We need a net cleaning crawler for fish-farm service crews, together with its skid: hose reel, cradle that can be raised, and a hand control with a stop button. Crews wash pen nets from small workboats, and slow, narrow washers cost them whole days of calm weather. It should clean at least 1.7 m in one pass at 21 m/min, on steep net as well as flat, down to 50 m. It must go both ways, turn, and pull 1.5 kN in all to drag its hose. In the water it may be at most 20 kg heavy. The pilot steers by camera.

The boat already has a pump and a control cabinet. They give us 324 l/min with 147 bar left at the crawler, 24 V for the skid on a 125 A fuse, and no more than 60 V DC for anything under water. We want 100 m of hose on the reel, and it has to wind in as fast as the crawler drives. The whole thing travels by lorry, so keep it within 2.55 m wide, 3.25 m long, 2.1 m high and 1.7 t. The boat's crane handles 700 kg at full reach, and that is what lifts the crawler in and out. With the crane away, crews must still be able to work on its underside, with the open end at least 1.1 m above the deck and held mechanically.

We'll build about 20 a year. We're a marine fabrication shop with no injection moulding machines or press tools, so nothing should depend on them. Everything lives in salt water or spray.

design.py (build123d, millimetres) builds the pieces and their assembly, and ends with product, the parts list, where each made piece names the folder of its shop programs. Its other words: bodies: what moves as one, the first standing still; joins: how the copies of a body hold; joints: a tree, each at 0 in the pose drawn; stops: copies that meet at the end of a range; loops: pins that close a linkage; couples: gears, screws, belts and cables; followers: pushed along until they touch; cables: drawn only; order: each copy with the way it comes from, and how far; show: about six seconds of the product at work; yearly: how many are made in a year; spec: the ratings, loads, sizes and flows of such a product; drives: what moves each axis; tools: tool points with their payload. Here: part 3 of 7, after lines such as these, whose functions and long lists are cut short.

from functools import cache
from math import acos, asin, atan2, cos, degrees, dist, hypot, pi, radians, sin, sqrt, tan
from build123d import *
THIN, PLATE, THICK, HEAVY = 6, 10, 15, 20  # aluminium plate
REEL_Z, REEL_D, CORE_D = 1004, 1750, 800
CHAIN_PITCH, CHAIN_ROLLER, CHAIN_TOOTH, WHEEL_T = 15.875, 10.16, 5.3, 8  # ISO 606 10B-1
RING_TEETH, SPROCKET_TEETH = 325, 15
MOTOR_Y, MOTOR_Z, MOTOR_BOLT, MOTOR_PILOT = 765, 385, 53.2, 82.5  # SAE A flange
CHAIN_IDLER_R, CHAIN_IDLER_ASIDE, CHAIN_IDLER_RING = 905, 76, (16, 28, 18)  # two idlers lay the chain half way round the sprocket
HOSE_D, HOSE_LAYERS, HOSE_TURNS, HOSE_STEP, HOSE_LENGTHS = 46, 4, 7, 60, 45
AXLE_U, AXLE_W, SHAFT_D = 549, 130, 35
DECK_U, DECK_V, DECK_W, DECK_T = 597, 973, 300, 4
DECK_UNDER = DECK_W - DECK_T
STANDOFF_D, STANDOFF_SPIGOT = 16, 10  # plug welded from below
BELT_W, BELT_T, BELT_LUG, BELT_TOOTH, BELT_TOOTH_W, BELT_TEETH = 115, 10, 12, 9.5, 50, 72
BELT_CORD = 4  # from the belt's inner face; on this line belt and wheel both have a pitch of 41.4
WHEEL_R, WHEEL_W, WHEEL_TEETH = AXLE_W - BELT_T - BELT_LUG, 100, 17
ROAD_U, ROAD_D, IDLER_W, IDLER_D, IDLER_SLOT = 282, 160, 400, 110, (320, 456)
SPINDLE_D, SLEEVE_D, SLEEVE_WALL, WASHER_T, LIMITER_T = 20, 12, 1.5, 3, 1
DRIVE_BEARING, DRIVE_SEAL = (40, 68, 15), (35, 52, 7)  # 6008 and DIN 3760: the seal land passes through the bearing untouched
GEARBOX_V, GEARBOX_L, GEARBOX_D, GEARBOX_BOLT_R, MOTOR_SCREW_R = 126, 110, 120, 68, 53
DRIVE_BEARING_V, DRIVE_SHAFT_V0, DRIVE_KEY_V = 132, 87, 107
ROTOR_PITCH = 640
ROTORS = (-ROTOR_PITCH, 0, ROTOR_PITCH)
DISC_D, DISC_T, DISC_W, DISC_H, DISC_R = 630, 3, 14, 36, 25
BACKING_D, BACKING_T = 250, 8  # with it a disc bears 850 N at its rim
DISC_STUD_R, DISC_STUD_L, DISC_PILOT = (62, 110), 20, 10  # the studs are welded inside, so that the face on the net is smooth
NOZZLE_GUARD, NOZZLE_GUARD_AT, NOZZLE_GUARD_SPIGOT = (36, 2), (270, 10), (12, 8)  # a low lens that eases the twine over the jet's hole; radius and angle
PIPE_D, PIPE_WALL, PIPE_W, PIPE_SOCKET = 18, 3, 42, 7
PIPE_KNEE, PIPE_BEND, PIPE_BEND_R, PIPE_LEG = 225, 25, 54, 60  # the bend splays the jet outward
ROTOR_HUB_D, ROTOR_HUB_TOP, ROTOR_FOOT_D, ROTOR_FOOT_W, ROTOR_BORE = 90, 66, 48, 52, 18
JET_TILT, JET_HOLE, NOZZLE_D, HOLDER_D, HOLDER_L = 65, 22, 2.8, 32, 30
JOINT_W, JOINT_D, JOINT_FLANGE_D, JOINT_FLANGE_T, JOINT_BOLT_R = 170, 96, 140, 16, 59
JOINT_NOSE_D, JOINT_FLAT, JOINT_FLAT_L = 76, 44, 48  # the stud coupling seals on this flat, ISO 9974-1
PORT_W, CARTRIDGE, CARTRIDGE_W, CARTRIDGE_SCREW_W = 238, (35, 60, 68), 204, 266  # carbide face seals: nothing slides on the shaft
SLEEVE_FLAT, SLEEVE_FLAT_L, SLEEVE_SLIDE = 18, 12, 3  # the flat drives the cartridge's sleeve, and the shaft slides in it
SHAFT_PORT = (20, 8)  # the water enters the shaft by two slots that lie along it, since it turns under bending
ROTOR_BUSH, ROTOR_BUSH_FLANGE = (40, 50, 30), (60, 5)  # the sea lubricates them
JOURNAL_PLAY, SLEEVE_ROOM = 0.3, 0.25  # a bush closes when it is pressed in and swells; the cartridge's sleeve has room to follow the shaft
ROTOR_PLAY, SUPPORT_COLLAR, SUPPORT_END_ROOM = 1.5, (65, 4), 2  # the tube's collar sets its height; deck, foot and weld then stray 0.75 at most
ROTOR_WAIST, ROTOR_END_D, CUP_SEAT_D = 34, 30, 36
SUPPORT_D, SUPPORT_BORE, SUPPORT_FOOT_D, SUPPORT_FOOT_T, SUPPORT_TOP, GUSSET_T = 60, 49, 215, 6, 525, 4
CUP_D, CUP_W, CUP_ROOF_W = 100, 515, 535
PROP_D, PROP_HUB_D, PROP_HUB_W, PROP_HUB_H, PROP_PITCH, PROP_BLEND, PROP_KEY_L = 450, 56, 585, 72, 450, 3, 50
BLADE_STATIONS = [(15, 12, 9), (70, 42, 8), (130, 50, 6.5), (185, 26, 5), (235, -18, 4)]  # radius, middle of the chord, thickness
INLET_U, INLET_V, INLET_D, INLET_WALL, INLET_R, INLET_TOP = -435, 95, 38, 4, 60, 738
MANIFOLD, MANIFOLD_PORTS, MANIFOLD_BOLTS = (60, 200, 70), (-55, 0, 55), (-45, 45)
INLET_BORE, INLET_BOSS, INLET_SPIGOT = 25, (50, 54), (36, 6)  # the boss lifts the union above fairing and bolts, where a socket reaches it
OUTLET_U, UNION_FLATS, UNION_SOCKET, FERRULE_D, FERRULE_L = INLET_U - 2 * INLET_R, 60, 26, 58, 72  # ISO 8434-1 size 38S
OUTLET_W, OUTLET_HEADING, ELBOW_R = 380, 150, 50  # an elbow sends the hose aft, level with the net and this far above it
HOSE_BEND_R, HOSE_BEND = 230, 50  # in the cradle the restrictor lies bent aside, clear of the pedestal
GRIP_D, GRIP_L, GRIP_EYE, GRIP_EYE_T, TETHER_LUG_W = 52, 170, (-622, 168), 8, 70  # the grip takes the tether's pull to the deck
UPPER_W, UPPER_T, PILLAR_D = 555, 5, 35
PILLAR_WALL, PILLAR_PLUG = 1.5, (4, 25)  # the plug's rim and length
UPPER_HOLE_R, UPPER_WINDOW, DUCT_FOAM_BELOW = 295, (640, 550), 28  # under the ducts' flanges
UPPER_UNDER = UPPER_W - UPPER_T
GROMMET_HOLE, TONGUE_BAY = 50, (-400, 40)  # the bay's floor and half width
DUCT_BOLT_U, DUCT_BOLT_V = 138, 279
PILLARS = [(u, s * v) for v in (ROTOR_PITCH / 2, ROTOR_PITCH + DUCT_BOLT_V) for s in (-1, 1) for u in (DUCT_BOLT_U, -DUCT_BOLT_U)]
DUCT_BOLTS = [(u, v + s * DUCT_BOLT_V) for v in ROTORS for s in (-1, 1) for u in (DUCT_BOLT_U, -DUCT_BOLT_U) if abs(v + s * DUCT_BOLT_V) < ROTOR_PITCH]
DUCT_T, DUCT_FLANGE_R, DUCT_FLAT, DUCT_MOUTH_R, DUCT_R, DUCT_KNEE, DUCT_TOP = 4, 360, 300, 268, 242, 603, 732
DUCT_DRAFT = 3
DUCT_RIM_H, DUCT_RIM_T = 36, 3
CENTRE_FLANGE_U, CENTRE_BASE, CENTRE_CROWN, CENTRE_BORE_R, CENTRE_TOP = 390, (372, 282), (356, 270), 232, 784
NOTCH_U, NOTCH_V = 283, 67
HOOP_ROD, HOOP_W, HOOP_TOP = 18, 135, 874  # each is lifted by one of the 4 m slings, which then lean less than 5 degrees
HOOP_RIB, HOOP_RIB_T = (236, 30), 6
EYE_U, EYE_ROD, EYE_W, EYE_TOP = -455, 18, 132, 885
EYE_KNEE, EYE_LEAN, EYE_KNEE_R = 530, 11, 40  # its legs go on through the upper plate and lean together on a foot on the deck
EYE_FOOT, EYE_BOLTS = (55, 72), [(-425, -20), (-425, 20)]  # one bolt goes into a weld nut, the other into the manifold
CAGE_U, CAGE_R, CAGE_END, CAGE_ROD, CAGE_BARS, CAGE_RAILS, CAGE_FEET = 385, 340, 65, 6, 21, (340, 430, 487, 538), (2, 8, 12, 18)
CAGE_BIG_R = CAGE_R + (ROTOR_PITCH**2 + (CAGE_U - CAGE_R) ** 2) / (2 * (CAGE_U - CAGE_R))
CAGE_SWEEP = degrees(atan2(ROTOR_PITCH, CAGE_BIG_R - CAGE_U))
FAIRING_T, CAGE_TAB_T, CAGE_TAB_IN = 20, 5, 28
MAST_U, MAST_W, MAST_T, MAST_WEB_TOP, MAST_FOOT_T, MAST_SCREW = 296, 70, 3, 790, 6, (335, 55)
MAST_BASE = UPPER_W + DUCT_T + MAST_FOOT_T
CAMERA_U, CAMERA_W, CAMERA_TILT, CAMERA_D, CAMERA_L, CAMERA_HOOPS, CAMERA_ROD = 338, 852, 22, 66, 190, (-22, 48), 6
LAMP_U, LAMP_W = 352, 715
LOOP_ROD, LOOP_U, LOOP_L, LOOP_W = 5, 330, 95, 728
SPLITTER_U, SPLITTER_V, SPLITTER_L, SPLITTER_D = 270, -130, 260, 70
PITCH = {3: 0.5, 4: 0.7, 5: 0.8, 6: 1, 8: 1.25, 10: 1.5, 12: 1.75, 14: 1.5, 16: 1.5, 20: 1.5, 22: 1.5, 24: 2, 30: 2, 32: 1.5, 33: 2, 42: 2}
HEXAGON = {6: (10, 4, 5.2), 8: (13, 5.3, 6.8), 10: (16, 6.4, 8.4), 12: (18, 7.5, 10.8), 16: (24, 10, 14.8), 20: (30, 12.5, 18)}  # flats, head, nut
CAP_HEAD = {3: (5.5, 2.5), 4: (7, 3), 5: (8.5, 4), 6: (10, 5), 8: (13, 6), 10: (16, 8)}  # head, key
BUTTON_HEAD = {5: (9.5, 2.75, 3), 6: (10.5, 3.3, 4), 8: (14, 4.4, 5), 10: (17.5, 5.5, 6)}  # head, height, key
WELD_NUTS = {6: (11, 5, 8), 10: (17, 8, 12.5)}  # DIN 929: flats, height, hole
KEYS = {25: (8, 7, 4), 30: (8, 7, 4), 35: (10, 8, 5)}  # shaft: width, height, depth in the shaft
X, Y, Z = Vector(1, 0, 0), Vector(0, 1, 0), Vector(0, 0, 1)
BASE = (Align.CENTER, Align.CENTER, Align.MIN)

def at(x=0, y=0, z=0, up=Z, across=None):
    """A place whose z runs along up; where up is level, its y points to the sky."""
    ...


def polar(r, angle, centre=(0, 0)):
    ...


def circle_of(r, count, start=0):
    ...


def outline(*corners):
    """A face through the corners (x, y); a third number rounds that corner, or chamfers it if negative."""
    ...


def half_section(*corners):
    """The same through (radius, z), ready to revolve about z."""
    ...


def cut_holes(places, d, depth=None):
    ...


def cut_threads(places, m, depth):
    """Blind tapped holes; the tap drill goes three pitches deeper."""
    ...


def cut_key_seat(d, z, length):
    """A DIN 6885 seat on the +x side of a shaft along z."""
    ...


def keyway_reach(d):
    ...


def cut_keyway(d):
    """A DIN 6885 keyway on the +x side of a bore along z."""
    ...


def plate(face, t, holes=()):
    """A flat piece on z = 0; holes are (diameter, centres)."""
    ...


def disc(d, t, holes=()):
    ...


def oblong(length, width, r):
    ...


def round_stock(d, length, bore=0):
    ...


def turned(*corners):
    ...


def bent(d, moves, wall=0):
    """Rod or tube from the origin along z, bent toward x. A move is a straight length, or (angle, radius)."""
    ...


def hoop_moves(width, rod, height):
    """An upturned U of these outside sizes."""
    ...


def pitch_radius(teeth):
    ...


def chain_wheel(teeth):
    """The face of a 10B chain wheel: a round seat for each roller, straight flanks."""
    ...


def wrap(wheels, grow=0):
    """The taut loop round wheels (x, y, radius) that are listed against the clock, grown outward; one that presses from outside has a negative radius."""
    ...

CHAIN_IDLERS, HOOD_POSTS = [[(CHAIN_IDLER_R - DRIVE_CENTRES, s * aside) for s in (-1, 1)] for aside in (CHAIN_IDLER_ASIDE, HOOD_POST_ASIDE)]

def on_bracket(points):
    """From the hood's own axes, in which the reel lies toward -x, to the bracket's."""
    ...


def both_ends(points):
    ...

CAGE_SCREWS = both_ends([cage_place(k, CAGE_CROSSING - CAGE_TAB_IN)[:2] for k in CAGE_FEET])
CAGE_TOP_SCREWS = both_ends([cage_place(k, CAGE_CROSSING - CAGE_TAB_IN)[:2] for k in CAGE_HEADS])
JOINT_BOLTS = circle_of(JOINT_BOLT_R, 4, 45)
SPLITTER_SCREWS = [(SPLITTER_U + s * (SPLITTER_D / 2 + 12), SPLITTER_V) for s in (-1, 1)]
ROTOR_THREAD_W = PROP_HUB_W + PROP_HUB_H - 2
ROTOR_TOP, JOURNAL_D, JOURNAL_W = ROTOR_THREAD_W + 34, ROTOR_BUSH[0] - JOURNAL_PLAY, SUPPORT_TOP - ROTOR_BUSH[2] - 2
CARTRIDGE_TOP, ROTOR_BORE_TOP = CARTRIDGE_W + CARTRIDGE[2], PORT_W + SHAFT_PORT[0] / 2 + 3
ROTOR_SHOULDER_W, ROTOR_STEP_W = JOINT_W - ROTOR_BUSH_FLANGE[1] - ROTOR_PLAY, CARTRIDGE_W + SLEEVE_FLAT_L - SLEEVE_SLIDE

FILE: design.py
def make_rotor_shaft():
    """Each step is smaller than the one below, so that none drags through a bush or a seal."""
    foot, step, seat, waist, end = ROTOR_SHOULDER_W, ROTOR_STEP_W, CARTRIDGE[0] / 2 - 0.02, ROTOR_WAIST / 2, ROTOR_END_D / 2 - 0.02
    with BuildPart() as part:
        revolve(half_section((ROTOR_BORE / 2, ROTOR_FOOT_W), (ROTOR_FOOT_D / 2, ROTOR_FOOT_W, -1), (ROTOR_FOOT_D / 2, foot, -0.5), (JOURNAL_D / 2, foot), (JOURNAL_D / 2, step, -0.5), (seat, step), (seat, CARTRIDGE_TOP), (waist, CARTRIDGE_TOP + 4),
                             (waist, JOURNAL_W), (end, JOURNAL_W), (end, ROTOR_THREAD_W, -1), (10, ROTOR_THREAD_W), (10, ROTOR_TOP, -1.5), (0, ROTOR_TOP), (0, ROTOR_BORE_TOP), (ROTOR_BORE / 2, ROTOR_BORE_TOP)), Axis.Z)
        with BuildSketch(Plane((0, 0, PORT_W), x_dir=Z, z_dir=X)):
            SlotOverall(*SHAFT_PORT)
        extrude(amount=seat + 1, both=True, mode=Mode.SUBTRACT)
        with Locations((SLEEVE_FLAT, 0, CARTRIDGE_W - SLEEVE_SLIDE)):
            Box(5, JOURNAL_D, SLEEVE_FLAT_L + 1, align=(Align.MIN, Align.CENTER, Align.MIN), mode=Mode.SUBTRACT)
        cut_key_seat(ROTOR_END_D, PROP_HUB_W + PROP_HUB_H / 2, PROP_KEY_L)
    return part.part


def make_rotor_hub():
    """Its pilot centres the disc and fills the disc's hole flush."""
    floor, socket, pilot = DISC_W + DISC_T, ROTOR_FOOT_D / 2 + 0.1, DISC_PILOT / 2 - 0.1
    with BuildPart() as part:
        revolve(half_section((0, DISC_W), (pilot, DISC_W, -0.5), (pilot, floor), (ROTOR_HUB_D / 2, floor, -1), (ROTOR_HUB_D / 2, ROTOR_HUB_TOP, -1), (socket, ROTOR_HUB_TOP, -1), (socket, ROTOR_FOOT_W),
                             (ROTOR_BORE / 2, ROTOR_FOOT_W), (ROTOR_BORE / 2, PIPE_W - 9), (0, PIPE_W - 9)), Axis.Z)
        ports = [at(s * ROTOR_HUB_D / 2, 0, PIPE_W, X * s) for s in (1, -1)]
        cut_holes(ports, PIPE_D + 0.2, PIPE_SOCKET)
        cut_holes(ports, PIPE_D - 2 * PIPE_WALL, ROTOR_HUB_D / 2)
    return part.part


PIPE_START, PIPE_TANGENT = ROTOR_HUB_D / 2 - PIPE_SOCKET, PIPE_BEND_R * tan(radians(PIPE_BEND / 2))
PIPE_MOVES = [PIPE_KNEE - PIPE_TANGENT - PIPE_START, (PIPE_BEND, PIPE_BEND_R), PIPE_LEG - PIPE_TANGENT - HOLDER_D / 2 + PIPE_SOCKET]
HOLDER = Pos(PIPE_KNEE, 0, PIPE_W) * Rot(0, 0, PIPE_BEND) * Pos(PIPE_LEG, 0, 0) * Rot(-JET_TILT, 0, 0)
JET_HOLES = [Pos(0, 0, -DISC_W) * Rot(0, 0, turn) * HOLDER * at(z=-4 * HOLDER_L, up=-Z) for turn in (0, 180)]  # from outside the disc, along the jets
DISC_STUDS = circle_of(DISC_STUD_R[0], 4, 45) + circle_of(DISC_STUD_R[1], 8, 22.5)
NOZZLE_GUARDS = circle_of(NOZZLE_GUARD_AT[0], 2, NOZZLE_GUARD_AT[1])


def make_jet_pipe():
    return bent(PIPE_D, PIPE_MOVES, PIPE_WALL)


def make_backing_ring():
    return disc(BACKING_D, BACKING_T, [(ROTOR_HUB_D + 0.3, [(0, 0)]), (10, DISC_STUDS)])


def make_nozzle_holder():
    """About the pipe's axis, which comes from -x; the nozzle points to -z."""
    half = HOLDER_L / 2
    with BuildPart() as part:
        revolve(half_section((0, -half), (HOLDER_D / 2, -half, -1), (HOLDER_D / 2, half, -3), (0, half)), Axis.Z)
        cut_threads([at(z=-half, up=-Z)], 12, 11)
        cut_holes([at(z=-half, up=-Z)], 12 - PITCH[12], half + 6)
        port = [at(-HOLDER_D / 2, 0, 0, -X)]
        cut_holes(port, PIPE_D + 0.2, PIPE_SOCKET)
        cut_holes(port, 7, HOLDER_D / 2)
    return part.part


def make_wash_disc():
    """Spun; its underside is z = 0."""
    r, hole = DISC_D / 2, DISC_PILOT / 2
    with BuildPart() as part:
        revolve(half_section((hole, 0), (r, 0, DISC_R), (r, DISC_H), (r - DISC_T, DISC_H), (r - DISC_T, DISC_T, DISC_R - DISC_T), (hole, DISC_T)), Axis.Z)
        cut_holes([(x, y, DISC_T) for x, y in NOZZLE_GUARDS], NOZZLE_GUARD_SPIGOT[0])
        cut_holes(JET_HOLES, JET_HOLE, 4 * HOLDER_L)
    return part.part


def make_nozzle_guard():
    """It lies under the disc at z = 0, and its spigot is welded from inside; its flanks rise at 10 degrees."""
    (d, high), (spigot, length) = NOZZLE_GUARD, NOZZLE_GUARD_SPIGOT
    return turned((0, -high), (d / 2 - 10, -high, 50), (d / 2, -0.3), (d / 2, 0), (spigot / 2 - 0.1, 0), (spigot / 2 - 0.1, length, -0.5), (0, length))


def make_joint_housing():
    """The rotary joint: a bush, and one bore for the seal cartridge and the support tube's spigot."""
    seat, bore, under, shoulder = ROTOR_BUSH[1] / 2, CARTRIDGE[1] / 2, DECK_UNDER - JOINT_FLANGE_T, PORT_W - JOINT_FLAT_L / 2
    with BuildPart() as part:
        revolve(half_section((seat, JOINT_W, -1), (JOINT_NOSE_D / 2, JOINT_W, -1), (JOINT_NOSE_D / 2, shoulder), (JOINT_D / 2, shoulder, -1), (JOINT_D / 2, under), (JOINT_FLANGE_D / 2, under, -1),
                             (JOINT_FLANGE_D / 2, DECK_UNDER, -1), (bore, DECK_UNDER, -1), (bore, CARTRIDGE_W), (seat, CARTRIDGE_W)), Axis.Z)
        cut_holes([(x, y, DECK_UNDER) for x, y in JOINT_BOLTS], 8)
        port = [at(-JOINT_FLAT, 0, PORT_W, -X)]
        with Locations(*port):
            Box(JOINT_D, JOINT_FLAT_L, JOINT_D, align=BASE, mode=Mode.SUBTRACT)
        cut_holes(port, 22, 15)
        cut_holes(port, 22 - PITCH[22], JOINT_FLAT)
        cut_holes([at(JOINT_D / 2, 0, CARTRIDGE_SCREW_W, X)], 8, JOINT_D / 2)
    return part.part


SUPPORT_W = DECK_W + SUPPORT_FOOT_T


def make_support_foot():
    return disc(SUPPORT_FOOT_D, SUPPORT_FOOT_T, [(SUPPORT_D + 0.2, [(0, 0)]), (9, JOINT_BOLTS)])


def make_support_tube():
    """Its collar sits on the foot. Its end stands in the rotary joint's bore, and so lines up the two bushes."""
    bore, outer, seat, low, deep = SUPPORT_BORE / 2, SUPPORT_D / 2, ROTOR_BUSH[1] / 2, CARTRIDGE_TOP + SUPPORT_END_ROOM, SUPPORT_TOP - ROTOR_BUSH[2] - 3
    collar, collar_top = SUPPORT_COLLAR[0] / 2, SUPPORT_W + SUPPORT_COLLAR[1]
    return turned((bore, low), (outer - 0.02, low, -1), (outer - 0.02, SUPPORT_W), (collar, SUPPORT_W), (collar, collar_top, -1), (outer, collar_top), (outer, SUPPORT_TOP, -0.5), (seat, SUPPORT_TOP, -0.5), (seat, deep), (bore, deep))


def make_gusset():
    r = SUPPORT_D / 2
    return plate(outline((r, SUPPORT_W, -10), (r + 30, SUPPORT_W), (r + 30, SUPPORT_W + 8), (r + 6, SUPPORT_TOP - 50), (r, SUPPORT_TOP - 50)), GUSSET_T)


def make_cup_spacer():
    """The upper journal: the rotor hangs by its collar on the bush, and the propeller's nut clamps it."""
    bore, collar, r = ROTOR_END_D / 2, SUPPORT_TOP + ROTOR_BUSH_FLANGE[1], ROTOR_BUSH_FLANGE[0] / 2 - 1
    return turned((bore, JOURNAL_W), (JOURNAL_D / 2, JOURNAL_W, -1), (JOURNAL_D / 2, collar), (r, collar, -0.5), (r, CUP_ROOF_W, -0.5), (CUP_SEAT_D / 2, CUP_ROOF_W), (CUP_SEAT_D / 2, PROP_HUB_W, -1), (bore, PROP_HUB_W, -0.5))


def make_weed_cup():
    bore, r = CUP_SEAT_D / 2 - 0.04, CUP_D / 2
    return turned((bore, CUP_ROOF_W, -0.5), (r - 8, CUP_ROOF_W), (r - 4, CUP_W), (r, CUP_W), (r, CUP_ROOF_W + 5), (PROP_HUB_D / 2, CUP_ROOF_W + 20), (PROP_HUB_D / 2, PROP_HUB_W - 0.5, -1), (bore, PROP_HUB_W - 0.5, -0.5))


def blade_corners(r, middle, thickness):
    """The chord at radius r, at the pitch's slope: the two upper corners, then the two lower."""
    slope, half = min(PROP_PITCH / (2 * pi * r), 0.7), 40 + 0.22 * r
    return [(r, middle + side * half, PROP_HUB_H / 2 - side * half * slope + up * thickness / 2) for side, up in ((-1, 1), (1, 1), (1, -1), (-1, -1))]


def blade_plan():
    with BuildSketch() as plan:
        with BuildLine():
            Line((16, 20), (20, -10))
            ThreePointArc((20, -10), (110, 14), polar(PROP_D / 2, -15))
            ThreePointArc(polar(PROP_D / 2, -15), polar(PROP_D / 2, 0), polar(PROP_D / 2, 11))
            ThreePointArc(polar(PROP_D / 2, 11), (128, 78), (16, 20))
        make_face()
        fillet(plan.vertices().sort_by(Axis.X)[-2:], 10)
    return plan.sketch


def root_edges(shape):
    """Where the blades' upper and lower faces meet the hub."""
    on_hub = lambda point: abs(hypot(point.X, point.Y) - PROP_HUB_D / 2) < 0.01 and 1 < point.Z < PROP_HUB_H - 1
    return [edge for edge in shape.edges() if on_hub(edge @ 0) and on_hub(edge @ 1) and dist(tuple(edge @ 0)[:2], tuple(edge @ 1)[:2]) > 10]


def make_propeller():
    with BuildPart() as blade:
        add(Solid.make_loft([Wire.make_polygon(blade_corners(*station)) for station in BLADE_STATIONS]))
        extrude(blade_plan(), amount=2 * PROP_HUB_H, both=True, mode=Mode.INTERSECT)
    with BuildPart() as part:
        Cylinder(PROP_HUB_D / 2, PROP_HUB_H, align=BASE, rotation=(0, 0, -45))
        with PolarLocations(0, 3):
            add(blade.part)
        fillet(root_edges(part.part), PROP_BLEND)
        cut_holes([(0, 0, PROP_HUB_H)], ROTOR_END_D)
        cut_keyway(ROTOR_END_D)
    return part.part


MANIFOLD_AXIS = PORT_W + 20 - DECK_UNDER


def make_manifold():
    """z = 0 lies against the deck; one inlet from above, three outlets toward +x."""
    wide, long, high = MANIFOLD
    with BuildPart() as part:
        with Locations((0, 0, -high)):
            Box(wide, long, high, align=BASE)
        cut_holes([at(0, long / 2, MANIFOLD_AXIS, Y)], 22 - PITCH[22], long - 25)
        cut_holes([at(0, long / 2, MANIFOLD_AXIS, Y)], 22, 16)
        cut_holes([at()], *INLET_SPIGOT)
        cut_holes([at()], INLET_BORE, -MANIFOLD_AXIS)
        outlets = [at(wide / 2, v, MANIFOLD_AXIS, X) for v in MANIFOLD_PORTS]
        cut_holes(outlets, 22, 14)
        cut_holes(outlets, 22 - PITCH[22], wide / 2)
        cut_threads([at(0, v) for v in MANIFOLD_BOLTS] + [at(u - INLET_U, v - INLET_V) for u, v in EYE_BOLTS[1:]], 10, 15)
    return part.part


def make_inlet_boss():
    """Welded on the manifold at z = 0; the union seals on its top, ISO 9974-1."""
    (d, high), (spigot, deep) = INLET_BOSS, INLET_SPIGOT
    with BuildPart() as part:
        revolve(half_section((INLET_BORE / 2, 0.5 - deep), (spigot / 2 - 0.1, 0.5 - deep, -0.5), (spigot / 2 - 0.1, 0), (d / 2, 0, -2), (d / 2, high, -1), (INLET_BORE / 2, high)), Axis.Z)
        cut_threads([at(z=high)], 33, 24)
    return part.part


UNION_L, ELBOW_NECK = 50, 8
INLET_FOOT, INLET_END = DECK_UNDER + INLET_BOSS[1] + UNION_L - UNION_SOCKET, OUTLET_W + ELBOW_R + ELBOW_NECK
INLET_MOVES = [INLET_TOP - INLET_FOOT, (180, INLET_R), INLET_TOP - INLET_END]


def make_gooseneck():
    return bent(INLET_D, INLET_MOVES, INLET_WALL)


# ================================================================ upper body
def make_fairing():
    with BuildPart() as part:
        with BuildSketch():
            with BuildLine():
                r, end = CAGE_R + 16, CAGE_END
                for s in (1, -1):
                    ends = lambda angle, side: polar(r, side * angle if s > 0 else 180 - side * angle, (0, side * ROTOR_PITCH))
                    ThreePointArc(ends(CAGE_SWEEP, -1), (s * (CAGE_U + 16), 0), ends(CAGE_SWEEP, 1))
                    for side in (1, -1):
                        ThreePointArc(ends(CAGE_SWEEP, side), ends(end / 2, side), ends(end, side))
                    Line(polar(r, s * end, (0, s * ROTOR_PITCH)), polar(r, 180 - s * end, (0, s * ROTOR_PITCH)))
            make_face()
        extrude(amount=FAIRING_T, dir=Z)
        for d, centres in ((SUPPORT_FOOT_D + 6, [(0, v) for v in ROTORS]), (PILLAR_D + 3, PILLARS), (STANDOFF_D + 2, CAGE_SCREWS + SPLITTER_SCREWS)):
            cut_holes([(u, v, FAIRING_T) for u, v in centres], d)
    return part.part


CAGE_MOVES = [(CAGE_END - CAGE_SWEEP, CAGE_R), (2 * CAGE_SWEEP, CAGE_BIG_R), (CAGE_END - CAGE_SWEEP, CAGE_R)]
CAGE_FOOT_W = DECK_W + FAIRING_T + CAGE_TAB_T


def make_cage_rail():
    return bent(CAGE_ROD, CAGE_MOVES)


def make_cage_bar():
    return round_stock(CAGE_ROD, UPPER_UNDER - CAGE_TAB_T - CAGE_FOOT_W)


def make_cage_tab():
    return plate(outline((-CAGE_TAB_IN - 12, -12, 6), (9, -12, 3), (9, 12, 3), (-CAGE_TAB_IN - 12, 12, 6)), CAGE_TAB_T, [(6.6, [(-CAGE_TAB_IN, 0)])])


PILLAR_L = UPPER_UNDER - DECK_W - 2 * PILLAR_PLUG[0]


def make_pillar():
    return round_stock(PILLAR_D, PILLAR_L, PILLAR_D - 2 * PILLAR_WALL)


def make_pillar_plug():
    """Welded tight into each end, so that the pillar floats; z = 0 is its outer face."""
    (rim, length), spigot = PILLAR_PLUG, PILLAR_D / 2 - PILLAR_WALL - 0.1
    with BuildPart() as part:
        revolve(half_section((0, -length), (spigot, -length, -1), (spigot, -rim), (PILLAR_D / 2, -rim), (PILLAR_D / 2, 0, -0.5), (0, 0)), Axis.Z)
        cut_threads([at()], 10, 17)
    return part.part


HOOP_LEGS = [(s * (HOOP_W - HOOP_ROD) / 2, v) for v in (-ROTOR_PITCH / 2, ROTOR_PITCH / 2) for s in (1, -1)]
HOOP_MOVES = hoop_moves(HOOP_W, HOOP_ROD, HOOP_TOP - UPPER_UNDER)
EYE_FOOT_W, EYE_TANGENT = DECK_W + PLATE / 2, EYE_KNEE_R * tan(radians(EYE_LEAN / 2))

EYE_TOE = (EYE_W - EYE_ROD) / 2 - (EYE_KNEE - EYE_FOOT_W) * tan(radians(EYE_LEAN))
EYE_LEG = [(EYE_KNEE - EYE_FOOT_W) / cos(radians(EYE_LEAN)) - EYE_TANGENT, (EYE_LEAN, EYE_KNEE_R)]
EYE_MOVES = EYE_LEG + hoop_moves(EYE_W, EYE_ROD, EYE_TOP - EYE_KNEE - EYE_TANGENT) + EYE_LEG[::-1]
GROMMETS = [(INLET_U, INLET_V), (OUTLET_U, INLET_V)]
MAST_SCREWS = both_ends([(MAST_SCREW[0], s * MAST_SCREW[1]) for s in (1, -1)])


def make_upper_plate():
    """Its tongue at the rear steadies the gooseneck, and the tether's eye in a notch on each side of the bay."""
    tip, finger, far, (floor, near) = OUTLET_U - 55, EYE_U - 30, INLET_V + 55, TONGUE_BAY
    with BuildPart() as part:
        with BuildSketch():
            with Locations((0, -ROTOR_PITCH), (0, ROTOR_PITCH)):
                Circle(CAGE_R)
            SlotOverall(2 * CENTRE_FLANGE_U, 2 * DUCT_FLAT)
            Rectangle(2 * DUCT_BOLT_U + 90, ROTOR_PITCH * 1.3)
            Rectangle(2 * DECK_U, 2 * (ROTOR_PITCH + DUCT_FLAT), mode=Mode.INTERSECT)
            add(outline((-300, -90), (-300, far), (tip, far, 50), (tip, near, 50), (floor, near, 12), (floor, -near, 12), (finger, -near, 8), (finger, -90, 20)))
            with Locations((EYE_U, 0)):
                SlotOverall(EYE_W + 0.2, EYE_ROD + 0.2, rotation=90, mode=Mode.SUBTRACT)
            SlotOverall(*UPPER_WINDOW, mode=Mode.SUBTRACT)
        extrude(amount=UPPER_T)
        for d, centres in ((2 * UPPER_HOLE_R, [(0, -ROTOR_PITCH), (0, ROTOR_PITCH)]), (11, PILLARS), (6, DUCT_BOLTS + MAST_SCREWS), (5, CAGE_TOP_SCREWS),
                           (HOOP_ROD + 0.2, HOOP_LEGS), (GROMMET_HOLE, GROMMETS)):
            cut_holes([(u, v, UPPER_T) for u, v in centres], d)
    return part.part


def make_hoop_rib():
    return plate(oblong(*HOOP_RIB, 2), HOOP_RIB_T)


def make_tether_eye():
    return bent(EYE_ROD, EYE_MOVES)


def make_eye_foot():
    """In u and v; the eye's legs are welded into the bay in its rear edge."""
    (length, width), r = EYE_FOOT, EYE_ROD / 2
    rear, bay = EYE_U - r - 2, EYE_TOE + r + 1.5
    side = [(rear + length, width / 2, 6), (rear, width / 2, 4), (rear, bay, 2), (EYE_U + r + 0.1, bay, r)]
    return plate(outline(*side, *[(u, -v, *rest) for u, v, *rest in side[::-1]]), PLATE, [(11, EYE_BOLTS)])


def make_lifting_hoop():
    return bent(HOOP_ROD, HOOP_MOVES)


def duct_form(inset, top=DUCT_TOP - UPPER_W, flange=DUCT_FLANGE_R + 60):
    """The outer duct as a solid: its outside, or with inset the wall's thickness, the tool that it is formed on."""
    knee, base = DUCT_KNEE - UPPER_W, DUCT_T - inset
    cone = degrees(atan2(DUCT_MOUTH_R - DUCT_R, knee - DUCT_T))
    mouth = DUCT_MOUTH_R - inset * tan(radians(45 - cone / 2))
    bend = polar(-inset / cos(radians((cone - DUCT_DRAFT) / 2)), (cone + DUCT_DRAFT) / 2, (DUCT_R, knee))
    return turned((0, -20), (flange, -20), (flange, base), (mouth, base, 14 + inset), (*bend, 40 + inset), (bend[0] - (top - bend[1]) * tan(radians(DUCT_DRAFT)), top), (0, top))


def duct_flange():
    with BuildSketch() as flange:
        Circle(DUCT_FLANGE_R)
        Rectangle(3 * DUCT_FLANGE_R, 2 * DUCT_FLAT, mode=Mode.INTERSECT)
        fillet(flange.vertices(), 60)
    return flange.sketch


DUCT_HOLES = [(u, v) for u in (-DUCT_BOLT_U, DUCT_BOLT_U) for v in (-DUCT_BOLT_V, DUCT_BOLT_V)]


def make_outer_duct():
    with BuildPart() as part:
        extrude(duct_flange(), amount=DUCT_TOP - UPPER_W)
        add(duct_form(0, top=DUCT_TOP), mode=Mode.INTERSECT)
        add(duct_form(DUCT_T, top=DUCT_TOP), mode=Mode.SUBTRACT)
        cut_holes([(u, v, DUCT_T) for u, v in DUCT_HOLES], 14.5, DUCT_T + 1)
    return part.part


DUCT_RIM_R = DUCT_R - (DUCT_TOP - DUCT_RIM_H - DUCT_KNEE) * tan(radians(DUCT_DRAFT))


def make_duct_rim():
    """A band bonded round the duct's mouth."""
    return round_stock(2 * (DUCT_RIM_R + DUCT_RIM_T), DUCT_RIM_H, 2 * DUCT_RIM_R)


@cache
def centre_form(inset):
    """The oval duct as a solid, in the same way: a ring with a notch for each camera post."""
    high, low, lean = CENTRE_TOP - UPPER_W - inset, -30, tan(radians(DUCT_DRAFT))
    with BuildPart() as part:
        for z, (a, b) in ((low, [2 + v for v in CENTRE_BASE]), (high + inset, CENTRE_CROWN)):
            with BuildSketch(Plane.XY.offset(z)):
                Ellipse(a - inset, b - inset)
        loft(ruled=True)
        split(bisect_by=Plane.XY.offset(high), keep=Keep.BOTTOM)
        for s in (1, -1):
            notch = []
            for z in (low, high + 10):
                grow = inset + z * lean
                notch.append(Pos(s * (NOTCH_U + 100), 0, z) * oblong(200 + 2 * grow, 2 * (NOTCH_V + grow), 14 + grow).outer_wire())
            add(Solid.make_loft(notch, ruled=True), mode=Mode.SUBTRACT)
        corners = [e for e in part.edges() if e.length > high and abs(e.center().X) > NOTCH_U + 40 and abs(e.center().Y) > 1 and e.bounding_box().size.Z > high]
        fillet(corners, 22 - inset)
        with Locations((0, 0, 2 * low)):
            Box(2 * CENTRE_FLANGE_U + 130, 2 * DUCT_FLAT + 130, DUCT_T - inset - 2 * low, align=BASE)
        fillet(part.faces().filter_by(Plane.XY).sort_by(Axis.Z)[1].inner_wires().edges(), 3 + inset)
        with Locations((0, 0, low)):
            Cone(CENTRE_BORE_R + inset + low * lean / 2, CENTRE_BORE_R + inset + (high + 10) * lean / 2, high + 10 - low, align=BASE, mode=Mode.SUBTRACT)
        fillet(part.faces().sort_by(Axis.Z)[-1].edges(), 12 - inset)
    return part.part


def centre_flange():
    with BuildSketch() as flange:
        SlotOverall(2 * CENTRE_FLANGE_U, 2 * DUCT_FLAT)
    return flange.sketch


def make_centre_duct():
    with BuildPart() as part:
        extrude(centre_flange(), amount=CENTRE_TOP)
        add(centre_form(0), mode=Mode.INTERSECT)
        add(centre_form(DUCT_T), mode=Mode.SUBTRACT)
        cut_holes([(u, v, DUCT_T) for u, v in DUCT_HOLES], 14.5, DUCT_T + 1)
        cut_holes([(u, v, DUCT_T) for u, v in MAST_SCREWS], 7, DUCT_T + 1)
    return part.part


def make_duct_foam():
    """Poured into the upturned duct and a shutter round its mouth, and trimmed flat; it fills the upper plate's window."""
    with BuildPart() as part:
        with BuildSketch(Plane.XY.offset(-DUCT_FOAM_BELOW)):
            SlotOverall(*[size - 4 for size in UPPER_WINDOW])
        extrude(amount=DUCT_FOAM_BELOW + DUCT_T)
        with Locations((0, 0, DUCT_T)):
            Box(2 * CENTRE_FLANGE_U, 2 * DUCT_FLAT, CENTRE_TOP, align=BASE)
        add(centre_form(DUCT_T), mode=Mode.INTERSECT)
    return part.part


def camera_point(along, above=0):
    return polar(above, 90 - CAMERA_TILT, polar(along, -CAMERA_TILT, (CAMERA_U, CAMERA_W)))


def mast_ear():
    """One side of the camera post in u and w, from the end of its bend."""
    start = MAST_U + 2 * MAST_T + 1
    crown = CAMERA_W + (CAMERA_U - start) * tan(radians(CAMERA_TILT)) + 18
    return [(start, MAST_BASE), (LAMP_U + 14, MAST_BASE), (LAMP_U + 20, MAST_WEB_TOP, 20), (*camera_point(62, -18), 8), (*camera_point(62, 17), 8), (start, crown, 5), (start, MAST_WEB_TOP)]


def make_camera_post():
    """A folded channel that opens toward +x; x is u and z is w."""
    inner, outer, start = MAST_W / 2, MAST_W / 2 + MAST_T, MAST_U + 2 * MAST_T + 1
    back = outline((start, -outer), (MAST_U, -outer, 2 * MAST_T + 1), (MAST_U, outer, 2 * MAST_T + 1), (start, outer), (start, inner), (MAST_U + MAST_T, inner, MAST_T + 1), (MAST_U + MAST_T, -inner, MAST_T + 1), (start, -inner))
    with BuildPart() as part:
        extrude(Pos(0, 0, MAST_BASE) * back, amount=MAST_WEB_TOP - MAST_BASE, dir=Z)
        for s in (1, -1):
            extrude(Pos(0, s * inner, 0) * (Plane.XZ * outline(*mast_ear())), amount=MAST_T, dir=Y * s)
        cut_holes([at(CAMERA_U, outer, CAMERA_W, Y)], 9)
        cut_holes([at(LAMP_U, outer, LAMP_W, Y)], 6.6)
    return part.part


def make_post_foot():
    u0, u1, half = MAST_U - 5, LAMP_U + 24, MAST_SCREW[1] + 9
    return plate(outline((u0, -half, 14), (u1, -half, 8), (u1, half, 8), (u0, half, 14)), MAST_FOOT_T, [(6.6, MAST_SCREWS[:2])])


CAMERA_HOOP_W = MAST_W + 2 * (MAST_T + CAMERA_ROD)
CAMERA_HOOP_MOVES = hoop_moves(CAMERA_HOOP_W, CAMERA_ROD, 82)


def make_camera_hoop():
    return bent(CAMERA_ROD, CAMERA_HOOP_MOVES)


LOOP_WIDE = MAST_W + 2 * (MAST_T + LOOP_ROD)
LOOP_MOVES = hoop_moves(LOOP_WIDE, LOOP_ROD, LOOP_L)


def make_post_loop():
    return bent(LOOP_ROD, LOOP_MOVES)


def make_camera_bar():
    return round_stock(CAGE_ROD, 120)


# ================================================================ standard parts; a screw's shank points to -z
def add_shank(d, length, top=0):
    tip = min(0.6, 0.12 * d)
    revolve(half_section((0, top), (0, -length), (d / 2, -length, -tip), (d / 2, top)), Axis.Z)


def add_hexagon(flats, z0, z1, mode=Mode.ADD):
    extrude(Pos(0, 0, z0) * outline(*circle_of(flats / sqrt(3), 6)), amount=z1 - z0, dir=Z, mode=mode)


def hex_bolt(d, length):
    with BuildPart() as part:
        add_hexagon(HEXAGON[d][0], 0, HEXAGON[d][1])
        add_shank(d, length)
    return part.part


def cap_screw(d, length):
    head, key = CAP_HEAD[d]
    with BuildPart() as part:
        revolve(half_section((0, 0), (head / 2, 0), (head / 2, d, -d / 10), (0, d)), Axis.Z)
        add_shank(d, length)
        add_hexagon(key, 0.45 * d, d, Mode.SUBTRACT)
    return part.part


def button_screw(d, length):
    head, high, key = BUTTON_HEAD[d]
    with BuildPart() as part:
        revolve(half_section((0, 0), (head / 2, 0), (head / 2, 0.15 * high), (0.36 * head, high, 0.4 * d), (0, high)), Axis.Z)
        add_shank(d, length)
        add_hexagon(key, 0.35 * high, high, Mode.SUBTRACT)
    return part.part


def sunk_screw(d, length):
    with BuildPart() as part:
        revolve(half_section((0, 0), (0, -0.62 * d), (d / 2, -0.62 * d), (1.12 * d, 0)), Axis.Z)
        add_shank(d, length, -0.62 * d)
        add_hexagon(BUTTON_HEAD[d][2], -0.44 * d, 0, Mode.SUBTRACT)
    return part.part


def set_screw(d, length):
    with BuildPart() as part:
        add_shank(d, length)
        add_hexagon(d / 2, -0.6 * d, 0, Mode.SUBTRACT)
    return part.part


def nut(d, flats, high):
    with BuildPart() as part:
        add_hexagon(flats, 0, high)
        Hole(d / 2)
    return part.part


def lock_nut(d):
    flats, _, high = HEXAGON[d]
    with BuildPart() as part:
        add_hexagon(flats, 0, high)
        with Locations((0, 0, high)):
            Cone(0.47 * flats, 0.4 * flats, 0.3 * d, align=BASE)
        Hole(d / 2)
    return part.part


def weld_nut(d):
    """It lies on the sheet at z = 0, with its pilot in the hole."""
    flats, high, hole = WELD_NUTS[d]
    with BuildPart() as part:
        add_hexagon(flats, 0, high)
        Cylinder(hole / 2 - 0.05, 1.8)
        Hole(d / 2)
    return part.part


def weld_stud(d, length):
    """It stands on z = 0."""
    return turned((0, 0), (d / 2 + 0.5, 0), (d / 2 + 0.5, 1), (d / 2, 1), (d / 2, length, -0.6), (0, length))


def flanged(bore, barrel, length, flange, t=LIMITER_T):
    """A sleeve whose flange lies on z = 0, with its barrel toward -z."""
    return turned((bore / 2, -length), (barrel / 2, -length), (barrel / 2, 0), (flange / 2, 0), (flange / 2, t), (bore / 2, t))


def make_panel_socket():
    """The plug goes into its mouth, and the cable ends on the back of its insert; the contacts are left out"""
    with BuildPart() as part:
        add(fitting(32, 24, 41, 40, 24))
        cut_holes([at(z=24)], 30, 18)
    return part.part


def grommet(bore, hole, t):
    """In a plate from z = 0 to t; its small lip is pushed through the hole."""
    lip, barb = hole / 2 + 5, hole / 2 + 1.5
    return turned((bore / 2, -3), (barb, -3, -2), (barb, 0), (hole / 2, 0), (hole / 2, t), (lip, t), (lip, t + 3, -1), (bore / 2, t + 3))


def key(shaft, length):
    """In the seat of a shaft along z, on its +x side."""
    width, high, depth = KEYS[shaft]
    with BuildPart() as part:
        with BuildSketch(Plane((shaft / 2 - depth, 0, 0), x_dir=Z, z_dir=X)):
            SlotOverall(length, width)
        extrude(amount=high)
    return part.part


def inner_ring(bore, outside, width):
    return round_stock(bore + 0.32 * (outside - bore), width, bore)


def outer_ring(bore, outside, width):
    inner = (bore + 0.32 * (outside - bore)) / 2 + 0.1
    return turned((inner, 0), (outside / 2, 0, -0.5), (outside / 2, width, -0.5), (inner, width))


def lip_seal(bore, outside, width):
    return turned((bore / 2, 0), (outside / 2, 0, -0.5), (outside / 2, width), (outside / 2 - 2, width), (outside / 2 - 2, 2), (bore / 2 + 2, 2), (bore / 2 + 2, width - 1), (bore / 2, width - 1))


def o_ring(bore, cord):
    with BuildPart() as part:
        Torus((bore + cord) / 2, cord / 2)
    return part.part


def fitting(thread, length, flats, body_d, body_l, bore=0):
    """A threaded body: the thread points to -z, then a hexagon and a round barrel."""
    with BuildPart() as part:
        add_shank(thread, length)
        add_hexagon(flats, 0, 0.4 * thread)
        revolve(half_section((0, 0), (body_d / 2, 0), (body_d / 2, body_l, -body_d / 12), (0, body_l)), Axis.Z)
        if bore:
            Hole(bore / 2)
    return part.part


def stud_adaptor(stud_d, stud_l, flats, hexagon_l, cone_d, cone_l, bore):
    """Its stud points to -z; a hose's swivel nut goes on the thread round its cone."""
    with BuildPart() as part:
        add_shank(stud_d, stud_l)
        add_hexagon(flats, 0, hexagon_l)
        revolve(half_section((0, 0), (cone_d / 2, 0), (cone_d / 2, hexagon_l + cone_l, -1), (0, hexagon_l + cone_l)), Axis.Z)
        Hole(bore / 2)
    return part.part


def cone_end(adaptor):
    return adaptor[3] + adaptor[5]


NUT_REACH = 12


def hose_end(cone_d, flats, ferrule_d, length, bore):
    """It seats on the adaptor at z = 0; its nut turns without the hose."""
    with BuildPart() as part:
        add_hexagon(flats, -NUT_REACH, 8)
        revolve(half_section((0, 8), (ferrule_d / 2, 8, -1), (ferrule_d / 2, length, -2), (0, length)), Axis.Z)
        Hole(bore / 2)
        cut_holes([at(z=-NUT_REACH, up=-Z)], cone_d, NUT_REACH)
    return part.part


# ================================================================ bought units
def make_rotor_bush():
    """Its flange lies on z = 0; four flutes let the water through."""
    bore, outside, length = ROTOR_BUSH
    with BuildPart() as part:
        add(flanged(bore, outside + 0.06, length, *ROTOR_BUSH_FLANGE))
        cut_holes(circle_of(bore / 2, 4), 4)
    return part.part


def cartridge_faces(out, room):
    """Where sleeve and casing meet, from the bottom up: a carbide ring on each side of the gallery."""
    rings = [(PORT_W + s * 22 - 4, PORT_W + s * 22 + 4) for s in (-1, 1)]
    return [[(23 + room, low - out), (26 + room, low - out), (26 + room, high + out), (23 + room, high + out)] for low, high in rings]


def make_joint_seal():
    """The cartridge's casing, with its O-rings in it; the water comes in on -x."""
    r, (lower, upper), gap = CARTRIDGE[1] / 2, cartridge_faces(0.02, SLEEVE_ROOM), 23 + SLEEVE_ROOM
    with BuildPart() as part:
        revolve(half_section((r, CARTRIDGE_TOP, -0.5), (r, CARTRIDGE_W, -0.5), (gap, CARTRIDGE_W), *lower, (gap, PORT_W - 14), (27.5, PORT_W - 14), (27.5, PORT_W + 14), (gap, PORT_W + 14), *upper, (gap, CARTRIDGE_TOP)), Axis.Z)
        cut_holes([at(-r, 0, PORT_W, -X)], 16, r)
    return part.part


def make_seal_sleeve():
    """The cartridge's sleeve, sealed on the shaft by its O-rings and turned by the flat."""
    bore, step, (lower, upper) = CARTRIDGE[0] / 2, CARTRIDGE_W + SLEEVE_FLAT_L, cartridge_faces(0, 0)
    with BuildPart() as part:
        revolve(half_section((ROTOR_BUSH[0] / 2, CARTRIDGE_W), (23, CARTRIDGE_W), *lower, *upper, (23, CARTRIDGE_TOP), (bore, CARTRIDGE_TOP), (bore, step), (ROTOR_BUSH[0] / 2, step)), Axis.Z)
        with Locations((SLEEVE_FLAT + 0.05, 0, CARTRIDGE_W)):
            Box(2.5, 18, SLEEVE_FLAT_L, align=(Align.MIN, Align.CENTER, Align.MIN))
        cut_holes([at(23, 0, PORT_W, X)], 14)
    return part.part


ELBOW = at(OUTLET_U, INLET_V, INLET_END, -Z, Vector(*polar(1, OUTLET_HEADING)))
HOSE_OUTLET = ELBOW * at(ELBOW_R + FERRULE_L, 0, ELBOW_NECK + ELBOW_R, X)


def along_restrictor(angle):
    """In the crawler's axes, with z along the hose and y toward the net."""
    return HOSE_OUTLET * Pos(HOSE_BEND_R, 0, 0) * Rot(0, angle, 0) * Pos(-HOSE_BEND_R, 0, 0)


GRIP = along_restrictor(HOSE_BEND) * Pos(0, 0, 10)


def make_bend_restrictor():
    """Its collar is 3 % under size and is stretched over the ferrule, which ends at z = 0."""
    collar = FERRULE_D / 2 - 0.9
    with BuildPart() as part:
        add(bent(HOSE_D + 16, [(HOSE_BEND, HOSE_BEND_R)], 7))
        revolve(half_section((HOSE_D / 2 + 1, 0), (collar, 0), (collar, -11), (FERRULE_D / 2 + 6, -11, -1), (FERRULE_D / 2 + 6, 4, -2), (HOSE_D / 2 + 5, 4), (HOSE_D / 2 + 5, 1), (HOSE_D / 2 + 1, 1)), Axis.Z)
    return part.part


def make_hose_grip():
    """A woven sleeve that tightens on the hose as it is pulled, with a wire tail and an eye; in the crawler's axes"""
    eye, end = Vector(*GRIP_EYE, DECK_UNDER + GRIP_EYE_T / 2), (GRIP * Pos(0, GRIP_D / 2 + 1, 40)).position
    way = Vector(end.X - eye.X, end.Y - eye.Y).normalized()
    with BuildPart() as part:
        with Locations(GRIP):
            add(round_stock(GRIP_D, GRIP_L, HOSE_D + 1))
        with Locations((*GRIP_EYE, DECK_UNDER)):
            add(round_stock(32, GRIP_EYE_T, 12.5))
        with BuildLine():
            Spline(eye + way * 12, end, tangents=(way, Plane(GRIP).z_dir + Z / 2))
        with BuildSketch(Plane(eye + way * 12, z_dir=way)):
            Circle(3)
        sweep()
    return part.part


def make_nozzle():
    with BuildPart() as part:
        add_shank(12, 9)
        add_hexagon(14, 0, 4)
        Hole(NOZZLE_D / 2)
    return part.part


def make_inlet_union():
    """Its stud seals on the boss at z = 0, and its nut swages a cutting ring on the gooseneck."""
    with BuildPart() as part:
        add(fitting(33, 18, UNION_FLATS - 5, 52, UNION_L - 10, INLET_BORE))
        add_hexagon(UNION_FLATS, UNION_L - UNION_SOCKET, UNION_L)
        cut_holes([(0, 0, UNION_L)], INLET_D, UNION_SOCKET)
    return part.part


def make_hose_coupling():
    """A swept elbow toward +x. The gooseneck ends at z = 0, in the nut and its cutting ring."""
    with BuildPart() as part:
        add_hexagon(UNION_FLATS, -UNION_SOCKET, ELBOW_NECK)
        add(bent(INLET_D, [ELBOW_NECK, (90, ELBOW_R)]))
        with Locations(at(ELBOW_R, 0, ELBOW_NECK + ELBOW_R, X)):
            add(turned((0, 0), (FERRULE_D / 2, 0, -2), (FERRULE_D / 2, FERRULE_L, -3), (0, FERRULE_L)))
        add(bent(INLET_BORE, [ELBOW_NECK, (90, ELBOW_R), FERRULE_L]), mode=Mode.SUBTRACT)
        cut_holes([at(z=-UNION_SOCKET, up=-Z)], INLET_D, UNION_SOCKET)
    return part.part


def make_gearbox_case():
    back = GEARBOX_V - GEARBOX_L
    with BuildPart() as part:
        revolve(half_section((15, back), (GEARBOX_D / 2, back, -1), (GEARBOX_D / 2, GEARBOX_V - 12), (77, GEARBOX_V - 12, -1), (77, GEARBOX_V, -1), (DRIVE_BEARING[1] / 2 - 0.02, GEARBOX_V), (DRIVE_BEARING[1] / 2 - 0.02, DRIVE_BEARING_V, -0.5),
                             (28, DRIVE_BEARING_V), (28, GEARBOX_V), (22, GEARBOX_V), (22, 70), (15, 70)), Axis.Z)
        cut_holes([(x, y, GEARBOX_V) for x, y in circle_of(GEARBOX_BOLT_R, 4, 45)], 9)
        cut_holes([(x, y, back) for x, y in circle_of(MOTOR_SCREW_R, 4, 45)], 6, 16)
    return part.part


def make_gearbox_output():
    with BuildPart() as part:
        revolve(half_section((0, 70.5), (21.9, 70.5), (21.9, DRIVE_BEARING_V - 5), (12.5, DRIVE_BEARING_V - 5, -0.5), (12.5, DRIVE_SHAFT_V0 - 2), (0, DRIVE_SHAFT_V0 - 2)), Axis.Z)
        with Locations((0, 0, DRIVE_SHAFT_V0 - 2)):
            Box(keyway_reach(25), KEYS[25][0], 60, align=(Align.MIN, Align.CENTER, Align.MIN), mode=Mode.SUBTRACT)
    return part.part


MOTOR_FACE, MOTOR_L = GEARBOX_V - GEARBOX_L, 140


def make_gearbox_input():
    """The sun gear's hub, bored 14 with a keyway for the motor."""
    with BuildPart() as part:
        revolve(half_section((7, MOTOR_FACE + 2, -0.5), (14.9, MOTOR_FACE + 2), (14.9, 70), (0, 70), (0, MOTOR_FACE + 30), (7, MOTOR_FACE + 30)), Axis.Z)
        with Locations((0, 0, MOTOR_FACE)):
            Box(9.3, 5, 30, align=(Align.MIN, Align.CENTER, Align.MIN), mode=Mode.SUBTRACT)
    return part.part


def make_motor_stator():
    back = MOTOR_FACE - MOTOR_L
    with BuildPart() as part:
        revolve(half_section((0, back), (45, back, -3), (45, MOTOR_FACE - 8), (GEARBOX_D / 2, MOTOR_FACE - 8, -1), (GEARBOX_D / 2, MOTOR_FACE), (7.05, MOTOR_FACE), (7.05, MOTOR_FACE - 16), (31, MOTOR_FACE - 16), (31, back + 20), (7.05, back + 20), (7.05, back + 6), (0, back + 6)), Axis.Z)
        cut_holes([(x, y, MOTOR_FACE) for x, y in circle_of(MOTOR_SCREW_R, 4, 45)], 6.6)
    return part.part


MOTOR_PLUG_V, MOTOR_PLUG = MOTOR_FACE - MOTOR_L + 22, (20, 16, 36)


def make_motor_plug():
    """On the motor's side near its back end, where a hand reaches it while the end cap is off."""
    with BuildPart() as part:
        with Locations((0, 45 + MOTOR_PLUG[1] / 2, MOTOR_PLUG_V)):
            Box(*MOTOR_PLUG)
    return part.part


def make_motor_rotor():
    back = MOTOR_FACE - MOTOR_L
    with BuildPart() as part:
        revolve(half_section((0, back + 6.5), (7, back + 6.5), (7, back + 22), (16, back + 22), (16, back + 40), (30, back + 40), (30, MOTOR_FACE - 16.5), (7, MOTOR_FACE - 16.5), (7, MOTOR_FACE + 30, -0.5), (0, MOTOR_FACE + 30)), Axis.Z)
        with Locations((0, 0, MOTOR_FACE + 6)):
            Box(9, 5, 22, align=(Align.MIN, Align.CENTER, Align.MIN))  # its key, DIN 6885 5 x 5
    return part.part


def make_shaft_collar():
    with BuildPart() as part:
        revolve(half_section((SHAFT_D / 2 + 0.03, 0, -0.5), (28, 0, -1), (28, 16, -1), (SHAFT_D / 2 + 0.03, 16, -0.5)), Axis.Z)
        cut_holes([at(-28, 0, 8, -X)], 8, 12)
    return part.part


def make_probe():
    with BuildPart() as part:
        extrude(oblong(26, 14, 3), amount=7)
        with Locations((-9, 0, 7), (9, 0, 7)):
            Cylinder(1, 10, align=BASE)
        Hole(1.7)
    return part.part


def trunnion_body(d, length, screw):
    """A camera or lamp along z with its window at +z, and a tapped trunnion on each side."""
    r, half = d / 2, length / 2
    with BuildPart() as part:
        revolve(half_section((0, -half), (r - 3, -half, -3), (r - 3, half - 24), (r, half - 24, -1), (r, half, -2), (r - 8, half), (r - 8, half - 4), (0, half - 4)), Axis.Z)
        Cylinder(screw + 3, MAST_W, rotation=(90, 0, 0))
        cut_holes([at(0, s * MAST_W / 2, 0, Y * s) for s in (1, -1)], screw, 12)
    return part.part


def window(d):
    return turned((0, 0), (d / 2 - 8, 0), (d / 2 - 8, 6, 5), (0, 6))


def make_camera_plug():
    return turned((0, 0), (17, 0), (17, 16, -2), (12, 16), (12, 34, -3), (0, 34))


def make_splitter():
    with BuildPart() as part:
        with Locations(at(0, 0, SPLITTER_D / 2, Y)):
            add(turned((0, -SPLITTER_L / 2), (24, -SPLITTER_L / 2, 4), (SPLITTER_D / 2, 50 - SPLITTER_L / 2, 30), (SPLITTER_D / 2, SPLITTER_L / 2 - 50, 30), (24, SPLITTER_L / 2, 4), (0, SPLITTER_L / 2)))
        extrude(oblong(SPLITTER_D + 48, 60, 10), amount=5)
        cut_holes([(u - SPLITTER_U, 0, 5) for u, _ in SPLITTER_SCREWS], 6.6, 6)
    return part.part


BELT_WHEELS = [(-AXLE_U, AXLE_W, WHEEL_R), (AXLE_U, AXLE_W, WHEEL_R), (0, IDLER_W, IDLER_D / 2)]


def make_belt():
    """Two staggered rows of blocks outside and round teeth inside, all pitched along the cord; teeth that lie in the wheels' pockets are left out"""
    cord = wrap(BELT_WHEELS, BELT_CORD)
    start, pitch = cord.param_at_point((0, AXLE_W - WHEEL_R - BELT_CORD)), 1 / BELT_TEETH

    def place(share):
        point, way = cord.position_at((start + share) % 1), cord.tangent_at((start + share) % 1)
        return Pos(point) * Rot(0, 0, degrees(atan2(way.Y, way.X))) * Pos(0, BELT_CORD)

    with BuildPart() as part:
        for side, stagger in ((1, 0), (-1, 0.5)):
            with BuildSketch() as half:
                add(Face(wrap(BELT_WHEELS, BELT_T)))
                with Locations(*[place((k + stagger) * pitch) for k in range(BELT_TEETH)]):
                    add(outline((-13, 4 - BELT_T), (13, 4 - BELT_T), (8, -BELT_T - BELT_LUG), (-8, -BELT_T - BELT_LUG)))
                add(Face(wrap(BELT_WHEELS)), mode=Mode.SUBTRACT)
            extrude(half.sketch, amount=BELT_W / 2, dir=Z * side)
        teeth = [place(k * pitch) for k in range(BELT_TEETH)]
        with Locations(*[tooth for tooth in teeth if hypot(abs(tooth.position.X) - AXLE_U, tooth.position.Y - AXLE_W) > WHEEL_R + BELT_TOOTH + 1]):
            Cylinder(BELT_TOOTH, BELT_TOOTH_W)
    return part.part


def make_chain():
    """Its rollers are left out, and the teeth run in a channel between the link plates"""
    r, motor = pitch_radius(SPROCKET_TEETH), (MOTOR_Y, MOTOR_Z - REEL_Z)
    idlers = [(motor[0] + x, motor[1] + y) for x, y in on_bracket(CHAIN_IDLERS)]
    wheels = [(0, 0, pitch_radius(RING_TEETH)), (*idlers[0], -r), (*motor, r), (*idlers[1], -r)]
    with BuildSketch() as channel:
        add(Face(wrap(wheels, CHAIN_TOOTH + 0.02)))
        with Locations(*idlers):
            Circle(r + 8, mode=Mode.SUBTRACT)
            Circle(r + CHAIN_TOOTH + 0.02)
    with BuildPart() as part:
        extrude(Face(wrap(wheels, 7.4)), amount=10, both=True)
        extrude(Face(wrap(wheels, -7.4)), amount=10, both=True, mode=Mode.SUBTRACT)
        extrude(channel.sketch, amount=4.8, both=True, mode=Mode.SUBTRACT)
    return part.part


def make_chain_idler():
    with BuildPart() as part:
        extrude(chain_wheel(SPROCKET_TEETH), amount=WHEEL_T / 2, both=True)
        Cylinder(24, 12)
        Hole(CHAIN_IDLER_RING[1] / 2 + 0.05)
    return part.part


def make_chain_idler_ring():
    """The inner ring of the idler's ball bearing."""
    bore, outside, width = CHAIN_IDLER_RING
    side = [(bore / 2 + 0.1, width / 2), (outside / 2 + 2, width / 2), (outside / 2 + 2, 6.1), (outside / 2, 6.1)]
    return turned(*side, *[(r, -z) for r, z in side[::-1]])


def make_sprocket():
    with BuildPart() as part:
        extrude(chain_wheel(SPROCKET_TEETH), amount=WHEEL_T / 2, both=True)
        Cylinder(26, 30, align=BASE)
        Hole(12.5)
        cut_keyway(25)
        cut_holes([at(-26, 0, 20, -X)], 8, 26)
    return part.part


def make_orbital_motor():
    """Its flange lies on z = 0, the shaft points to -z, the valve sits on -x, and the spring-applied brake at its back."""
    with BuildPart() as part:
        revolve(half_section((12.6, -8), (MOTOR_PILOT / 2, -8, -1), (MOTOR_PILOT / 2, 0), (44, 0), (44, 195, -4), (0, 195), (0, 60), (12.6, 60)), Axis.Z)
        with BuildSketch() as flange:
            SlotCenterToCenter(2 * MOTOR_BOLT, 34, rotation=90)
            Circle(20, mode=Mode.SUBTRACT)
        extrude(flange.sketch, amount=14)
        with Locations((-60, 0, 100)):
            Box(44, 64, 60)
        with Locations((0, -MOTOR_BOLT, 14), (0, MOTOR_BOLT, 14)):
            Hole(6.75, 15)
            Cylinder(12.5, 190, align=BASE, mode=Mode.SUBTRACT)
    return part.part
